**Cuticle nipper for nail salons**

**Who and why**
- Manicurists trim dead skin and hangnails round the fingernail all day. They need a small hand-held cutting plier that cuts cleanly without tearing, tires the hand little and is safe to put down among other tools.

**Volume and cost**
- 20,000 a year.
- Factory cost at most 10 US dollars, complete.

**Size**
- Length at most 115 mm; width at most 42 mm when shut for storage.
- Width across the handles at most 60 mm when open, for small hands.
- Mass at most 30 g.

**Cutting**
- Cutting edge 4 to 6 mm long, usable without the hand touching the client's finger.
- A hard squeeze is 40 N. It must give at least 120 N anywhere along the edge and leave nothing bent.
- Gap between the shut edges at most 0.05 mm.
- Sideways wobble at the points at most 0.1 mm in total.

**Handling**
- The points open at least 4 mm by themselves when the grip is eased.
- Closing on air takes at most 5 N at the grip.
- The tool can be held shut between uses, with no loose parts. A knock must not open it.
- One hand frees it, with a squeeze of at most 15 N. Whatever held it shut then stays out of the way.

**Duty and environment**
- 300,000 squeezes over three years.
- Six months of daily use before the edge needs sharpening.
- Washing, disinfectant and steam at 134 °C after each client, without rust.

**Interfaces**
- None beyond the user's hand.

# The design

**What 40 N at the grip does**

The edge must see 120 N for 40 N of grip, so the lever ratio must be at least 3 at the point, the worst place. I put the point 17 mm before the pivot and the widest part of the handles 59.5 mm behind it.

- Force at the point: 40 × 59.5 / 17 = 140 N.
- Force at the middle of the edge, 15.1 mm out: 157 N.
- Load on the pivot: 157 + 40 = 197 N.

The opening angle is bounded from both sides. Points 4 mm apart need about 13.5°, while the 60 mm hand span allows nearly 22°. I take 16°.

**Three choices that shape the tool**

| Question | Taken | Alternative, and why it loses |
|---|---|---|
| How the halves cross | Box joint: one half passes through a slot in the other | Two flat halves side by side are cheaper. In a 5 mm joint their middles lie 2.5 mm apart, so 197 N makes a tilting couple of about 490 N·mm that pushes the points out of line |
| What opens the jaws | Two leaves, one per handle, meeting at the middle | One leaf against the opposite handle takes all 6.1 mm of travel. Over 30 mm of 0.5 mm strip that adds 1.5 × 190,000 × 0.5 × 6.1 / 30² ≈ 970 MPa before any preload. Each of two leaves sees half |
| What holds it shut | A hinged latch with a barbed hook | With a plain hook only friction resists a knock: about 0.2 × 2.5 N = 0.5 N |

**Edges that meet before anything else**

The 5 mm edge slants at 42° to the plane of the handles. With the edge on the skin, the handles stand off at that angle. The underside also slopes up to the point.

Each edge is a 40° wedge, between an outer facet at 60° and an inner bevel at 20° to the plane where the edges meet. They meet head-on. Behind them an oval opening lets cuttings out.

The edges are the closing stop. I estimate that 40 N springs the joint about 1.2° further, play included. At the handle roots, 11.3 mm behind the pivot, that closes 11.3 × 0.021 = 0.24 mm, so the roots stand 0.4 mm apart. The outer half's inside corner is relieved by a further 0.4 mm.

**A joint that keeps the points in line**

The joint is 5 mm thick: two 1.4 mm cheeks round a 2.2 mm slot, with a 2.18 mm web in it. The web bears about 7 mm each way from the pivot, so 0.02 mm of play lets the points wobble about 0.02 × 17 / 7 = 0.05 mm in total.

The highest stress I find in the halves is in the web at its rear shoulder, 3.32 mm wide and 2.18 mm thick. The grip acts 52 mm away: 40 × 52 / (2.18 × 3.32² / 6) ≈ 520 MPa. Stainless 420 at 52 HRC yields near 1,350 MPa. That hardness also serves the edge, so the halves are hardened through from the point to just short of the leaf screws. Threads and riveted handle ends stay soft.

The pivot pin is 1.96 mm in a 2 mm hole. Shear is 197 / (2 × 3.02) = 33 MPa, so strength doesn't settle its material. Its ends must spread to 2.8 mm without splitting, which calls for ductile 304. It is riveted after the halves are hardened, because the hardening heat would anneal and loosen it.

A corner of the web meets the slot's rear end at 16° and stops the opening.

**Leaves that still push when open**

Each leaf is 0.5 mm strip, 5 mm wide and tapering to 3 mm. It lies in the hollow of its handle under one M2 screw, then curves inward. A 0.9 mm tongue on one leaf sits in a 1.3 mm notch in the other, so the ends can't slip apart.

Both are formed 26° tighter than they sit. I estimate 3.3 N at the grip when shut and 1.3 N when open. Shut, the crossing 22 mm behind the pivot carries 3.3 × 59.5 / 22 = 8.9 N. Where the leaf leaves the handle, 18 mm further back, the stress is 8.9 × 18 / (5 × 0.5² / 6) ≈ 770 MPa, below the 965 MPa or so at which full-hard 301 yields. At the screw's hole only 2.8 mm of strip is left, and with the jaws open it may see 3.5 × 30 / (2.8 × 0.5² / 6) ≈ 900 MPa. Fatigue there must be worked out before release; the leaf may have to be wider at the screw.

**A latch meant to resist knocks**

The latch hinges in a slit in one handle and hooks a 1 mm pin in the other. The hook's seat lies square to the line through both pins, so the leaves' pull can't swing it. A barb hangs about 0.5 mm below the seat. By estimate, 13 to 14.5 N of squeeze springs the handles enough to clear it, and a finger then swings the latch 35° toward the joint.

A 0.9 mm wire spring passes dead centre against the latch's heel and holds it parked. A bridge behind the slit stops the latch both ways. If the latch is knocked upright while the jaws are open, a ramp on the hook lets the pin push it aside.

**Pieces at 20,000 a year**

The cost aim decides how the halves are made. Milling one from a solid block of about 100 × 22 × 8 mm starts with 136 g of steel, for a tool of 25 g. Forging puts the metal where it is needed and leaves cutting to the fits, seats and edges.

| Piece | Material | Process | What it asks of the shape |
|---|---|---|---|
| Outer half | Stainless 420 | Drop forged with its box open, milled; box shut hot | Oval handle sections for draft; cheeks that can bow open |
| Inner half | Stainless 420 | Drop forged, milled, lapped | Parallel web faces, cutter radii in the corners |
| Pivot pin | Stainless 304 | Cold headed, riveted | Countersinks in both cheeks |
| Two leaves | Spring stainless 301 | Stamped and formed | Holes and notches wider than the strip is thick |
| Latch | Stainless 304, 1.2 mm | Blanked; hinge hole drilled | Rounded corners |
| Hinge and catch pins | Stainless 304 wire, 1 mm | Cropped, peened, dressed flush | Countersinks |
| Latch spring | Spring stainless 301 wire | Bent, stress relieved | Bends in one plane, centre-line radii of at least two wire diameters |
| Two leaf screws | Stainless | Bought, M2 × 3.5 | A through thread in a 3 mm handle |

**Building it round the joint**

1. Pass the inner half crosswise through the open box, jaw first, and turn it into line. Press the cheeks shut hot.
2. Drill and ream the pivot hole through both. Harden the pair and lap the joint on a temporary pin.
3. Wash the joint, then rivet the pivot pin and dress it flush.
4. Crimp in the latch spring, fit the latch and peen both latch pins.
5. Polish, grind and hone the edges to each other, and passivate.
6. Screw on the leaves, oil the joint, make a test cut and latch. Bend the inner handle's soft end outward, about 0.3 mm at the catch pin, until a 0.05 mm plastic shim no longer passes between the latched points.

**Check against the brief**

| Target | Verdict |
|---|---|
| Length 115 mm, shut width 42 mm | Met: 100 and 37 mm |
| Open width 60 mm | Met: 54 mm |
| Mass 30 g | Met: 25 g |
| Edge 4 to 6 mm, hand clear of the finger | Met: 5 mm; at 42° the grip stands (17 + 59.5) × sin 42° ≈ 51 mm off the skin |
| 120 N along the edge, nothing bent | Force not yet proven: 140 N at the point, about 128 N once the leaves' estimated 3.3 N is taken off the grip, less pivot friction. To be measured; if short, the leaves need less preload. Nothing bent: met in the halves, 520 MPa in the web against a yield near 1,350 MPa |
| Edge gap 0.05 mm | Met when squeezed. On the latch alone the handles bow, which by itself would leave the points an estimated 0.07 to 0.09 mm apart. Bending the inner handle's end 0.3 mm outward shuts them by 0.3 × 17 / 79 = 0.06 mm, to 0.01 to 0.03 mm, and the shim checks each tool. A shorter latch would do the same, but couldn't take up the scatter of grinding: 0.05 mm at the points is 0.23 mm at the catch pin |
| Wobble 0.1 mm | Met as drawn: 0.05 mm |
| Opens 4 mm unaided | 4.7 mm of room; the leaves' push to be tested |
| Closing force 5 N | To be tested; estimate 3.3 N |
| Held shut, proof against knocks | To be tested |
| Freed one-handed with 15 N | To be tested; estimate 8 N for the barb's 0.5 mm alone, and 8 × (0.5 + 0.3) / 0.5 ≈ 13 N with the handle's end bent outward. The 0.6° of spring drawn, which leaves room to swing the latch, takes about 14.5 N; if the test exceeds 15 N, the barb must be shallower |
| Latch stays out of the way | To be tested, and weak: an estimated 0.3 to 0.7 N at its tip pushes it back. The latch's heel must be reshaped to give the parked spring more leverage |
| 300,000 squeezes, six months' edge, no rust | To be tested |
| 10 dollars | Not costed; forged halves, stamped leaves, wire pins and bought screws serve it, but dies and hand fitting are still to be priced |

Other trade-offs:
- Scatter in pin and hole can take the pivot's 0.04 mm play anywhere from 0 to 0.08 mm, so pins must be sorted to holes.
- The soft pivot pin wears before the web, but it can be drilled out and renewed.
- The wall round the hinge pin thins to about 0.25 mm at its countersinks. Whether it survives peening is open; if it bulges, the handle's inner face must rise further there.
- Regrinding the edges soon uses up the small gap at the seams, which then need dressing too. The web's inside corner lies deep in the box where no file reaches, so it is cut to land on the slot's rear end only about 3.3° past shut. Less the 1.2° of a hard squeeze, that leaves 15.1 × 0.0367 ≈ 0.55 mm to grind off the two edges together. A corner 0.3 mm shallower would land at 1.4° and leave about 0.05 mm.
- Regrinding also parts the latched points. The inner handle's end must then be bent outward again, by 0.1 × 79 / 15.1 ≈ 0.5 mm at the catch pin for each 0.1 mm ground off.

design.py (build123d, millimetres) builds the pieces and their assembly, and ends with product, the parts list, where each made piece names the folder of its shop programs. Its other words: bodies: what moves as one, the first standing still; joins: how the copies of a body hold; joints: a tree, each at 0 in the pose drawn; after: joints that move first; holds_by: the pair that keeps a setting, or hand, or load; stops: copies that meet at the end of a range; order: each copy with the way it comes from, and how far; show: about six seconds of the product at work; stands: false if it is held, hung or bolted down; flexes: a piece that bends as the hinge; bends: pressed aside as the other moves; limbs: a latch, tab or flap that bends as part of its piece; yearly: how many are made in a year; spec: the ratings, loads, sizes and flows of such a product; turn: leaves its place by turning.

FILE: design.py
"""Cuticle nipper with a box joint, two leaf springs and a latch.

The pivot is the origin, the jaws point to -x and z = 0 is the middle plane. Both halves are drawn
as the inner half lies, jaw at -y and handle at +y; the outer half is then mirrored.
"""
from functools import cache
from math import cos, radians, sin, tan

from build123d import *


def polar(length, angle):
    return Vector(length, 0).rotate(Axis.Z, angle)


def flip(point):
    return Vector(point.X, -point.Y)


# Jaws
POINT = Vector(-17, 0.5)  # x and z of the point
EDGE, EDGE_RISE = 5, 42
HEEL = POINT + polar(EDGE, EDGE_RISE)  # x and z of the edge's rear end
HEEL_FOOT, HEEL_RADIUS = -8.5, 10  # where the heel has fallen back to the joint's face
CHIN = -9.5  # the underside rises from here to the point
FACET = 60  # outer face of the edge, in degrees from the plane in which the edges meet
BEVEL, BEVEL_END = 20, -12.7  # inner face of the edge, and the x at which it ends
NOSE_START = -9.5  # the sides curve in from here
HOLLOW = 1  # half the width of the oval opening

# Box joint
THICK, SLOT, WEB = 5, 2.2, 2.18  # the joint is shut tight, and lapped until it has this play
HALF_WIDTH, SIDE_TAPER = 2.9, 2  # at the pivot; degrees
SEAM, SEAM_SLANT, SEAM_GAP = 8, 28, 0.15
SHOULDER = SEAM * cos(radians(SEAM_SLANT)) + SEAM_GAP  # from the pivot to the ends of the web's faces
GROOVE, CHAMFER = 0.15, 0.25  # the filed lines that mirror the seams; the joint's long edges
OPENING = 16  # degrees, until the web's corner meets the slot's rear end
SLOT_RADIUS, SLOT_CENTRES = 8, [Vector(-3.2, -4.7), Vector(-0.85, -4.7), Vector(4, 6.7)]  # saw cuts: front end, stop, rear end
WEB_NOSE, WEB_NOOK = -4.7, Vector(5.4, -1)  # where the web narrows toward the jaw and toward the handle; the nook clears the slot's rear end until reground jaws close 3.3 degrees further
# Until the other jaw is through, each cheek stands open in a bow of its full length
EYE_END, EYE_FLAT, EYE_SLOPE = 6.2, 1.8, 43  # from the pivot to the bow's feet; length of its crown; degrees
EYE_FOOT, EYE_CROWN = 3.3, 2.2  # radii of the cheek's middle line
ROOT_GAP, CORNER = 0.2, 1.4  # half the gap between the handles' roots; radius of inside corners
ROOT_RELIEF = 0.4  # the outer half's corner at the rear seam lies so much deeper: its radius clears the other's shoulder, and the edges meet first
CREASE, CREASE_ANGLE, CREASE_SLOPE = Vector(11, 2), -35, 40  # where the joint's face falls to the handle
PIVOT_HOLE, PIVOT, PIVOT_SINK = 2, 1.96, 0.4  # the pin slips into the hardened joint

# Handles: the flat inner face is a straight and two arcs that meet at the crest
CREST, SPREAD = Vector(59.5, 15.6), 22
BOW_FRONT, BOW_REAR, BOW_END = 52, 36, 40  # radii; degrees past the crest
BOW_CENTRE, REAR_CENTRE = CREST - (0, BOW_FRONT), CREST - (0, BOW_REAR)
BOW_START = BOW_CENTRE + polar(BOW_FRONT, 90 + SPREAD)
ROOT = BOW_START - polar((BOW_START.Y - ROOT_GAP) / sin(radians(SPREAD)), SPREAD)
BREADTH = 7
# Oval sections: distance along the inner face, thickness behind it, forging stock before it, breadth
GRIP = [(0, 3, 1, 4.9), (10, 3.1, 1, 5.1), (21, 3.2, 1, 5.5), (32, 3.1, 1, 6.2), (42, 3, 1, 6.8),
        (51, 3, 1, BREADTH), (58, 2.8, 1, 6.8), (64, 2.5, 1, 6.3)]
PLAIN_END = [(70, 2.2, 1.3, 5.5), (75.2, 2.2, 1.3, 4.8)]
BOSS_END = [(67, 2.4, 1.5, 5.9), (71, 2.2, 2.8, 5.3), (75.8, 2.2, 3.2, 4.6)]
TIP, SECTIONS = 3.5, 30  # length of the rounded end
BOSS, BOSS_START, BOSS_SWEEP = 2.2, 28, 235  # radius; degrees past the crest; degrees round the boss
THROAT, THROAT_SWEEP = 1.5, 68  # the fillet before the boss
KNUCKLE_START, KNUCKLE, KNUCKLE_SWEEP = 24, 10, 13  # the inner face rises 0.6 to give the hinge pin a wall
HANDLE_FLEX = 0.6  # degrees that a squeeze of 10 N springs the handles together once the edges meet; from the latched place about 14.5 N, as CATCH_SET is sprung too
HOOK_SLIT, HOOK_FLOOR = 2.5, Location((73, 14.5), 25)  # the hook finds it with 0.65 to spare on each side
# The heel's slit is sawn from both faces; the bridge that is left behind it ties the ears and stops the latch both ways
HEEL_SLIT, HEEL_SAW = 1.3, 4  # width; the saw's radius
HEEL_CUTS = [(-1.6, 3.05), (1.2, -3.45), (-1.2, -3.45)]  # the saw's centres from the hinge, along the handle and inward

# Leaves and their screws
LEAF, LEAF_WIDTH, LEAF_TIP = 0.5, 5, 3
LEAF_START, LEAF_END = 1, 38  # degrees before the crest between which a leaf has the front bow's curve
LEAF_FREE = 26  # degrees that it is bowed further than it sits: 3.3 N at the grip when shut, 1.3 N open
LEAF_SWING = 7
LEAF_CORNER, OVERRUN = 1.5, 1.4  # radius of the tail's corners; length past the crossing
NOTCH, TONGUE = 1.3, 0.9
LEAF_KNEE = BOW_CENTRE + polar(BOW_FRONT - LEAF / 2, 90 + LEAF_END)
LEAF_REACH = LEAF_KNEE.Y / sin(radians(LEAF_END))  # straight length from the knee to the crossing
CROSSING = LEAF_KNEE - polar(LEAF_REACH, LEAF_END)
LEAF_SEAT = LEAF / 2 / tan(radians(LEAF_END))  # the leaves bear on each other so far before the crossing
SCREW_ANGLE, SCREW_CLEAR = 8.5, 2.2  # degrees before the crest
SCREW, SCREW_PITCH, SCREW_LENGTH = 2, 0.4, 3.5  # M2; it fills its hole and ends flush with the handle's back
SCREW_HEAD, SCREW_HEAD_HIGH, SCREW_SLOT = 3, 1.5, 0.5

# Latch: its outline has corners (x, y, radius) about the hinge, and those of the hook about the catch pin
LATCH, LATCH_SWING, LATCH_CORNER = 1.2, 35, 0.6
HINGE_ANGLE, HINGE_DEPTH = 32, 0.75  # degrees past the crest; behind the bow
HINGE = flip(REAR_CENTRE + polar(BOW_REAR + HINGE_DEPTH, 90 - HINGE_ANGLE))
BOSS_CENTRE = REAR_CENTRE + polar(BOW_REAR - THROAT, 90 - BOSS_START) + polar(THROAT + BOSS, 90 - BOSS_START - THROAT_SWEEP)
CATCH = BOSS_CENTRE + (-0.6, 0.4)
CATCH_SET = 0.3  # the inner handle is drawn as the latch holds it; its soft end is bent so far outward here, to shut the points
PIN, PIN_HOLE, LATCH_HOLE = 1, 1.05, 1.1
PIN_GRIP = 4.2  # between the feet of the countersinks
LATCH_FRONT = [(-4, 21.2, 1), (-0.3, 12, 27), (-1.7, 1.9, 2)]
LATCH_TOE = [(-1.4, 0.1, 2), (-1.85, -1.4, LATCH_CORNER)]  # passes the spring's dead centre at 2 degrees of the swing
LATCH_TAIL = [(0.3, -1.5, 2), (2.3, -0.75, LATCH_CORNER), (2.3, 0.35, LATCH_CORNER)]  # meets the bridge when parked, and stands 0.4 out of the slit when locked
LATCH_SHOULDER = [(1.05, 0.45, LATCH_CORNER), (0.65, 2.12, LATCH_CORNER)]  # lies on the bridge when locked
LATCH_BACK = [(3.8, 4.5, 1), (4.7, 11, 30)]
HOOK_THROAT = [(3.1, -2.5, 1), (-0.85, -2.5, 0.8), (-0.85, PIN / 2, LATCH_CORNER)]  # 2 of room for squeezed handles
HOOK_BARB = [(0.45, PIN / 2, LATCH_CORNER), (1.25, -0.35, LATCH_CORNER), (2.2, 0.75, LATCH_CORNER)]  # hangs 0.5 behind the pin
HOOK_RAMP = [(-1.2, 2.9, 0.8)]  # the pin pushes the latch aside on it when the jaws close

# Latch spring: a straight root, three bends (radius, angle) and a straight tip
WIRE = 0.9  # the latch presses its root onto the floor of a blind hole, whose mouth is crimped on it with a split punch
WIRE_ROOT, WIRE_LEG = Vector(65.8, -16.9), 2.2
WIRE_BENDS = [(3, 79), (43, 10), (2, 53)]
WIRE_TIP = 1  # drawn free, 0.5 into the latch's toe: 11 N when locked, 4 N when parked

ON_BASE = (Align.CENTER, Align.CENTER, Align.MIN)


def side_at(x):
    return Vector(x, HALF_WIDTH + x * tan(radians(SIDE_TAPER)))


def seam_end(x):
    """Where the V-line that starts at x on the centre line meets the +y side."""
    slant = tan(radians(SEAM_SLANT)) * (1 if x < 0 else -1)
    return side_at((x + HALF_WIDTH * slant) / (1 - slant * tan(radians(SIDE_TAPER))))


def web_corner():
    """The corner of the web that meets the slot's rear end when the jaws are open."""
    wall = Edge.make_circle(SLOT_RADIUS, Plane(SLOT_CENTRES[1].rotate(Axis.Z, -OPENING)))
    return wall.find_intersection_points(Edge.make_line(flip(side_at(0)), flip(side_at(SEAM))))[0]


def bow(end=BOW_END):
    """The handle's inner face, to so many degrees past the crest."""
    with BuildLine() as line:
        straight = Line(ROOT, BOW_START)
        JernArc(BOW_START, straight % 1, BOW_FRONT, -SPREAD)
        JernArc(CREST, (1, 0), BOW_REAR, -end)
    return line.wire()


@cache
def handle(inner):
    """The handle as it is forged; its sections lie closer toward the rounded end."""
    path, rows = bow(), GRIP + (BOSS_END if inner else PLAIN_END)
    length = rows[-1][0]
    with BuildPart() as grip:
        for k in range(SECTIONS):
            distance = length * sin(radians(90 * k / SECTIONS))
            a, b = next((a, b) for a, b in zip(rows, rows[1:]) if distance < b[0])
            _, thickness, stock, breadth = (u + (v - u) * (distance - a[0]) / (b[0] - a[0]) for u, v in zip(a, b))
            full = (1 - max(0, 1 - (length - distance) / TIP) ** 3) ** 0.5
            along = path % (distance / path.length)
            out = along.rotate(Axis.Z, 90)
            middle = path @ (distance / path.length) + out * (thickness - stock) / 2
            with BuildSketch(Plane(middle, x_dir=-out, z_dir=along)):
                Ellipse(full * (thickness + stock) / 2, full * breadth / 2)
        loft()
    return grip.part


def contour(inner):
    """A half's machined outline: from the handle's back round the jaw, and along the inner face to the end."""
    neck = side_at(CREASE.X)
    gap = ROOT_GAP if inner else ROOT_GAP + ROOT_RELIEF
    apex = Vector(SEAM + gap * tan(radians(SEAM_SLANT)), gap)
    rear = [web_corner(), WEB_NOOK, apex] if inner else [flip(seam_end(SEAM)), apex]
    with BuildLine() as line:
        Polyline(neck + polar(THICK, SPREAD + 2), neck, side_at(WEB_NOSE) if inner else seam_end(-SEAM), (-SEAM, 0))
        SagittaArc((-SEAM, 0), (HEEL.X, 0), HOLLOW)
        Line((HEEL.X, 0), (POINT.X, 0))
        flank = Line(flip(side_at(NOSE_START)), rear[0])
        TangentArc(flank @ 0, (POINT.X, 0), tangent=-(flank % 0))
        FilletPolyline(*rear, ROOT, radius=CORNER)
        face = bow(BOSS_START if inner else KNUCKLE_START)
        add(face)
        if inner:
            throat = JernArc(face @ 1, face % 1, THROAT, -THROAT_SWEEP)
            boss = JernArc(throat @ 1, throat % 1, BOSS, BOSS_SWEEP)
            PolarLine(boss @ 1, TIP, direction=boss % 1)
        else:
            knuckle = JernArc(face @ 1, face % 1, KNUCKLE, -KNUCKLE_SWEEP)
            PolarLine(knuckle @ 1, 2 * TIP + 1, direction=knuckle % 1)
    return line.wire()


def side_view(stock=Vector()):
    """The head's outline in x and z: top face, heel, edge and underside. stock moves the edge out."""
    rear, top = 2 * SEAM, THICK / 2
    with BuildLine() as line:
        Line((rear, top), (HEEL_FOOT, top))
        RadiusArc((HEEL_FOOT, top), HEEL + stock, HEEL_RADIUS)
        Polyline(HEEL + stock, POINT + stock, (CHIN, -top), (rear, -top))
    return line.wire()


def behind_crease():
    """The room behind the slopes from the joint's faces down to the handle."""
    run = THICK / 2 / tan(radians(CREASE_SLOPE))
    with BuildPart() as room:
        with BuildSketch(Plane(CREASE, x_dir=polar(1, CREASE_ANGLE + 90), z_dir=polar(1, CREASE_ANGLE))):
            Polygon((run, 0), (0, -THICK / 2), (0, -BREADTH), (SEAM, -BREADTH), (SEAM, BREADTH), (0, BREADTH), (0, THICK / 2))
        extrude(amount=2 * SEAM, both=True)
    return room.part


def edge_plane(angle):
    """A plane with its x along the cutting edge, turned about it from the plane in which the edges meet."""
    return Plane(Pos(POINT.X, 0, POINT.Y) * Rot(Y=-EDGE_RISE) * Rot(X=-90 - angle))


def bevel_plane():
    """The edge's inner face, from the place where it ends; x lies level and points to the rear."""
    plane = edge_plane(BEVEL)
    end = plane.origin + plane.x_dir * (BEVEL_END - POINT.X) / plane.x_dir.X
    return Plane(end, x_dir=plane.z_dir.cross(Vector(0, 0, 1)), z_dir=plane.z_dir)


def heel_cuts():
    return [HINGE + Vector(cut).rotate(Axis.Z, HINGE_ANGLE) for cut in HEEL_CUTS]


def screw_seat(gap):
    """On the screw's axis, so far before the handle's inner face; z points away from the handle."""
    return Plane(BOW_CENTRE + polar(BOW_FRONT - gap, 90 + SCREW_ANGLE), x_dir=(0, 0, 1), z_dir=polar(-1, 90 + SCREW_ANGLE))


def rivet(diameter, grip, flare):
    """A shank along z that widens at 90 degrees beyond both ends of its grip."""
    r, z = diameter / 2, grip / 2
    with BuildPart() as shape:
        with BuildSketch(Plane.XZ):
            Polygon((0, -z - flare), (r + flare, -z - flare), (r, -z), (r, z), (r + flare, z + flare), (0, z + flare))
        revolve(axis=Axis.Z)
    return shape.part


def filed(start, end, depth, reach=1.5):
    """A V-shaped cut of 90 degrees along a line, on both faces of the joint."""
    with BuildPart() as cut:
        with BuildSketch(Plane(start, x_dir=(0, 0, 1), z_dir=end - start)):
            with GridLocations(THICK + 2 * (reach - depth), 0, 2, 1):
                RegularPolygon(reach, 4)
        extrude(amount=(end - start).length)
    return cut.part


def grooves():
    """The lines on the outer half that mirror the seams, from beyond its side to beyond the V's apex."""
    way = polar(1, 90 - SEAM_SLANT)
    return [((way * 4 - (SEAM, 0)) * k, (way * -0.5 - (SEAM, 0)) * k) for k in (1, -1)]


def half_body(inner):
    """What the halves share: jaw, joint block, and a handle with a pin hole and a tapped hole."""
    with BuildPart() as half:
        with BuildSketch(Plane.XZ):
            with BuildLine():
                profile = side_view()
                add(profile)
                Line(profile @ 0, profile @ 1)
            make_face()
        extrude(amount=2 * HALF_WIDTH, both=True)
        add(behind_crease(), mode=Mode.SUBTRACT)
        add(handle(inner))
        # Outline; the handle's back lies inside it and stays as forged
        with BuildSketch():
            with BuildLine():
                outline = contour(inner)
                add(outline)
                first, last = outline @ 0, outline @ 1
                Polyline(first, (first.X, 2 * CREST.Y), (last.X, 2 * CREST.Y), last)
            make_face()
        extrude(amount=BREADTH, both=True, mode=Mode.INTERSECT)
        front, rear = side_at(POINT.X), side_at(CREASE.X)
        add([filed(front, rear, CHAMFER), filed(flip(front), flip(rear), CHAMFER)], mode=Mode.SUBTRACT)
        # Cutting edge
        split(bisect_by=edge_plane(FACET), keep=Keep.TOP)
        with Locations(bevel_plane()):
            Box(2 * EDGE, 4 * EDGE, HALF_WIDTH, align=(Align.MAX, Align.CENTER, Align.MIN), mode=Mode.SUBTRACT)
        # Hole for the latch's pin, and tapped hole
        with Locations(CATCH if inner else flip(HINGE)):
            add(rivet(PIN_HOLE, PIN_GRIP, PIN), mode=Mode.SUBTRACT)
        with Locations(screw_seat(0)):
            Hole(SCREW / 2, THICK)
    return half.part


def make_inner_half():
    with BuildPart() as half:
        add(half_body(inner=True))
        with Locations((0, 0, WEB / 2), (0, 0, -WEB / 2 - THICK)):
            Box(2 * SHOULDER, 2 * SEAM, THICK, rotation=(0, 0, SEAM_SLANT), align=ON_BASE, mode=Mode.SUBTRACT)
        Hole(PIVOT_HOLE / 2)
        with Locations(HOOK_FLOOR):
            Box(3 * BREADTH, 2 * BREADTH, HOOK_SLIT, align=(Align.CENTER, Align.MAX, Align.CENTER), mode=Mode.SUBTRACT)
    return half.part


def make_outer_half():
    """With its cheeks pressed shut."""
    with BuildPart() as half:
        add(half_body(inner=False).mirror(Plane.XZ))
        with Locations(*SLOT_CENTRES):
            Cylinder(SLOT_RADIUS, SLOT, mode=Mode.SUBTRACT)
        add([filed(*line, GROOVE) for line in grooves()], mode=Mode.SUBTRACT)
        add(rivet(PIVOT_HOLE, THICK - 2 * PIVOT_SINK, PIVOT), mode=Mode.SUBTRACT)
        with Locations(*heel_cuts()):
            Cylinder(HEEL_SAW, HEEL_SLIT, mode=Mode.SUBTRACT)
        with Locations(Plane(WIRE_ROOT + (0, WIRE_LEG), z_dir=(0, 1, 0))):
            Hole(WIRE / 2, WIRE_LEG)
    return half.part


def make_pivot_pin():
    """As riveted and dressed flush."""
    flare = PIVOT_SINK + (PIVOT_HOLE - PIVOT) / 2
    return rivet(PIVOT, THICK - 2 * flare, flare)


def flush_pin(place, grip):
    """A latch pin as peened, and dressed flush with the handle."""
    with BuildPart() as pin:
        add(rivet(PIN, PIN_GRIP - (PIN_HOLE - PIN), PIN))
        add(Pos(-place) * grip, mode=Mode.INTERSECT)
    return pin.part


def make_hinge_pin():
    return flush_pin(HINGE, handle(False).mirror(Plane.XZ))


def make_catch_pin():
    return flush_pin(CATCH, handle(True))


def leaf_body(notches, notch_width):
    """A leaf as it sits in the handle at +y. One notch in its end makes the fork; two leave the tongue."""
    with BuildPart() as leaf:
        with BuildSketch():
            with BuildLine():
                CenterArc(BOW_CENTRE, BOW_FRONT - LEAF / 2, 90 + LEAF_START, LEAF_END - LEAF_START)
                end = PolarLine(LEAF_KNEE, LEAF_REACH + OVERRUN, 180 + LEAF_END)
            trace(line_width=LEAF)
        extrude(amount=LEAF_WIDTH / 2, both=True)
        fillet(leaf.faces().sort_by(Axis.X)[-1].edges().sort_by(SortBy.LENGTH)[:2], LEAF_CORNER)
        # Taper
        with BuildSketch(Plane.XZ):
            tip = (end @ 1).X - LEAF
            Polygon((tip, LEAF_TIP / 2), (BOW_START.X, LEAF_WIDTH / 2), (BOW_START.X, LEAF_WIDTH), (tip, LEAF_WIDTH))
            mirror(about=Plane.XZ)
        extrude(amount=CREST.Y, both=True, mode=Mode.SUBTRACT)
        with BuildSketch(Plane(CROSSING, x_dir=end % 1, z_dir=polar(1, 90 + LEAF_END))):
            with Locations((OVERRUN - LEAF_SEAT, 0)), GridLocations(0, TONGUE + notch_width, 1, notches):
                RectangleRounded(2 * OVERRUN, notch_width, LEAF / 2)
        extrude(amount=LEAF, both=True, mode=Mode.SUBTRACT)
        with Locations(screw_seat(0)):
            Hole(SCREW_CLEAR / 2, 2 * LEAF)
    return leaf.part


def make_fork_leaf():
    return leaf_body(1, NOTCH)


def make_tongue_leaf():
    return leaf_body(2, LEAF_TIP)


def make_leaf_screw():
    with BuildPart() as screw:
        Cylinder(SCREW_HEAD / 2, SCREW_HEAD_HIGH, align=ON_BASE)
        fillet(screw.edges().group_by(Axis.Z)[-1], SCREW_PITCH / 2)
        with Locations((0, 0, SCREW_HEAD_HIGH)):
            Box(SCREW_SLOT, 2 * SCREW_HEAD, SCREW_HEAD_HIGH, mode=Mode.SUBTRACT)
        Cylinder(SCREW / 2, SCREW_LENGTH, align=(Align.CENTER, Align.CENTER, Align.MAX))
        chamfer(screw.edges().group_by(Axis.Z)[0], SCREW_PITCH / 2)
    return screw.part


def make_latch_spring():
    with BuildPart() as spring:
        with BuildLine():
            last = leg = Line(WIRE_ROOT, WIRE_ROOT + (0, WIRE_LEG))
            for radius, angle in WIRE_BENDS:
                last = JernArc(last @ 1, last % 1, radius, -angle)
            PolarLine(last @ 1, WIRE_TIP, direction=last % 1)
        with BuildSketch(Plane(leg @ 0, z_dir=leg % 0)):
            Circle(WIRE / 2)
        sweep()
    return spring.part


def latch_outline():
    """The hook's seat lies square to the line through both pins, so their pull can't swing it."""
    pin = CATCH - HINGE
    hook = [(pin.X + x, pin.Y + y, radius) for x, y, radius in HOOK_THROAT + HOOK_BARB + HOOK_RAMP]
    return LATCH_FRONT + LATCH_TOE + LATCH_TAIL + LATCH_SHOULDER + LATCH_BACK + hook


def make_latch():
    corners = latch_outline()
    with BuildPart() as latch:
        with BuildSketch() as outline:
            Polygon(*[(x, y) for x, y, _ in corners])
            for x, y, radius in corners:
                fillet(outline.vertices().sort_by_distance((x, y, 0))[0], radius)
        extrude(amount=LATCH / 2, both=True)
        Hole(LATCH_HOLE / 2)
    return latch.part


LYING = Pos(Z=BREADTH / 2)
OVER = LYING * Rot(X=180)  # from the handle at +y to the one at -y

if __name__ == "__main__":
    leaf_screw = make_leaf_screw()
    assembly = Compound(children=[
        LYING * make_outer_half(),  # Outer half-1
        LYING * make_inner_half(),  # Inner half-1
        LYING * make_pivot_pin(),  # Pivot pin-1
        OVER * make_fork_leaf(),  # Fork leaf-1
        LYING * make_tongue_leaf(),  # Tongue leaf-1
        *[side * screw_seat(LEAF).location * leaf_screw for side in (OVER, LYING)],  # Leaf screw
        LYING * Pos(HINGE) * make_latch(),  # Latch-1
        LYING * Pos(HINGE) * make_hinge_pin(),  # Hinge pin-1
        LYING * Pos(CATCH) * make_catch_pin(),  # Catch pin-1
        LYING * make_latch_spring(),  # Latch spring-1
    ])


def at(point):
    return [point.X, point.Y, BREADTH / 2]

def piece(folder, material, **more):
    return {"folder": folder, "material": material, "finish": "stainless steel", **more}


def limb(name, copy, side):
    """A leaf's length before its screw, which follows the crossing and pushes the handles apart."""
    root = screw_seat(LEAF / 2).origin - polar(SCREW_CLEAR, SCREW_ANGLE)
    return {"name": name, "of": copy, "box": [[0, -CREST.Y, -BREADTH], [root.X, CREST.Y, BREADTH]],
            "at": at(Vector(root.X, side * root.Y)), "axis": [0, 0, side], "range": [0, LEAF_SWING],
            "after": {"latch": LATCH_SWING, "jaws": OPENING}}


UP = [0, 0, 1]
UNSCREWED = screw_seat(0).z_dir * (SCREW_LENGTH + 1)
NECK = ROOT + polar(THICK, SPREAD)
OPEN = {"move": {"jaws": OPENING, "fork": LEAF_SWING, "tongue": LEAF_SWING}, "seconds": 0.8}
SHUT = {"move": {"jaws": 0, "fork": 0, "tongue": 0}, "seconds": 0.8}
SQUEEZE, EASE = ({"move": {"squeeze": angle}, "seconds": 0.3} for angle in (HANDLE_FLEX, 0))
product = {
    "name": "Cuticle nipper",
    "yearly": 20000,

    "pieces": {
        "Outer half": piece("outer_half", "stainless steel 420", set=True),
        "Inner half": piece("inner_half", "stainless steel 420"),
        "Pivot pin": piece("pivot_pin", "stainless steel 304", set=True),
        "Fork leaf": piece("fork_leaf", "stainless spring steel 301", flexible=True),
        "Tongue leaf": piece("tongue_leaf", "stainless spring steel 301", flexible=True),
        "Leaf screw": {"bought": "cheese head screw M2 x 3.5, head 3 x 1.5, slotted, stainless", "material": "stainless steel 304",
                       "finish": "stainless steel", "grams": 0.15,
                       "threads": [{"male": True, "d": SCREW, "pitch": SCREW_PITCH, "from": [0, 0, 0], "to": [0, 0, -SCREW_LENGTH]}]},
        "Latch": piece("latch", "stainless steel 304"),
        "Hinge pin": piece("hinge_pin", "stainless steel 304", set=True),
        "Catch pin": piece("catch_pin", "stainless steel 304", set=True),
        "Latch spring": piece("latch_spring", "stainless spring steel 301", flexible=True),
    },
    "bodies": {"outer": ["Outer half-1"], "inner": ["Inner half-1", "Tongue leaf-1", "Leaf screw-2"], "catch": ["Catch pin-1"], "latch": ["Latch-1"]},
    "joins": [["Pivot pin-1", "Outer half-1", "stake"], ["Hinge pin-1", "Outer half-1", "stake"],
              ["Catch pin-1", "Inner half-1", "stake"], ["Latch spring-1", "Outer half-1", "crimp"]],
    "joints": [
        {"name": "latch", "type": "hinge", "on": "outer", "moves": "latch", "at": at(HINGE), "axis": UP, "range": [0, LATCH_SWING],
         "after": {"squeeze": HANDLE_FLEX}, "holds_by": ["Latch spring-1", "Latch-1"]},
        {"name": "jaws", "type": "hinge", "on": "outer", "moves": "inner", "at": at(Vector()), "axis": UP, "range": [0, OPENING],
         "after": {"latch": LATCH_SWING}},
        {"name": "squeeze", "type": "hinge", "on": "inner", "moves": "catch", "at": at(NECK), "axis": [0, 0, -1], "range": [0, HANDLE_FLEX],
         "flexes": "Inner half-1"},
    ],
    "stops": [{"joint": "jaws", "at": 0, "between": ["Inner half-1", "Outer half-1"]},  # edge on edge
              {"joint": "jaws", "at": OPENING, "between": ["Inner half-1", "Outer half-1"]},
              {"joint": "latch", "at": 0, "between": ["Latch-1", "Outer half-1"]},  # shoulder on the bridge
              {"joint": "latch", "at": LATCH_SWING, "between": ["Latch-1", "Outer half-1"]}],  # tail under the bridge
    "limbs": [limb("fork", "Fork leaf-1", -1), limb("tongue", "Tongue leaf-1", 1)],
    "bends": [["Latch spring-1", "Latch-1"], ["Fork leaf-1", "Tongue leaf-1"]],
    "order": [
        {"put": ["Outer half-1"]},
        # Crosswise through the open box, jaw first, then turned into line; the cheeks are pressed shut on it hot
        {"put": ["Inner half-1"], "turn": {"at": at(Vector(-0.5, -1.8)), "axis": UP, "angle": 90},
         "path": [[1.65, 0, 0], [0, 6, 0], [0, 0, (THICK / 2 - HEEL.Y) / 2], [0, 25, 0]]},
        # The pair is reamed in line, then hardened and lapped on a temporary pin; the pivot pin is riveted cold after that, and oiled
        {"put": ["Pivot pin-1"], "from": UP, "travel": 10},
        # The latch spring is crimped in where the handle is soft
        {"put": ["Latch spring-1"], "path": [[0, 6, 0], [0, 0, 10]]},
        {"put": ["Latch-1"], "path": [list(polar(-0.6, HINGE_ANGLE)), list(polar(3.4, HINGE_ANGLE + 90)), list(polar(15, HINGE_ANGLE))]},
        # With its pins dressed flush the tool is polished, its edges are ground and honed to each other, and it is passivated
        {"put": ["Hinge pin-1", "Catch pin-1"], "from": UP, "travel": 10},
        # The leaves are screwed on with the jaws open; the driver leans 6 degrees to pass the other handle
        {"put": ["Fork leaf-1"], "from": UP, "travel": 10},
        {"put": ["Leaf screw-1"], "path": [list(flip(UNSCREWED)), [0, 0, 10]]},
        {"put": ["Tongue leaf-1"], "from": UP, "travel": 10},
        {"put": ["Leaf screw-2"], "path": [list(UNSCREWED), [0, 0, 10]]},
        # The inner handle's soft end is bent outward until the latch holds the points shut
    ],
    "show": [SQUEEZE, {"move": {"latch": LATCH_SWING}, "seconds": 0.8}, EASE, OPEN, SHUT, OPEN, SHUT,
             SQUEEZE, {"move": {"latch": 0}, "seconds": 0.8}, EASE],
    "stands": False,
    "spec": {"size": [100, 37, None], "grams": 25, "loads": [{"joint": "jaws", "newtons": 40}]},
}
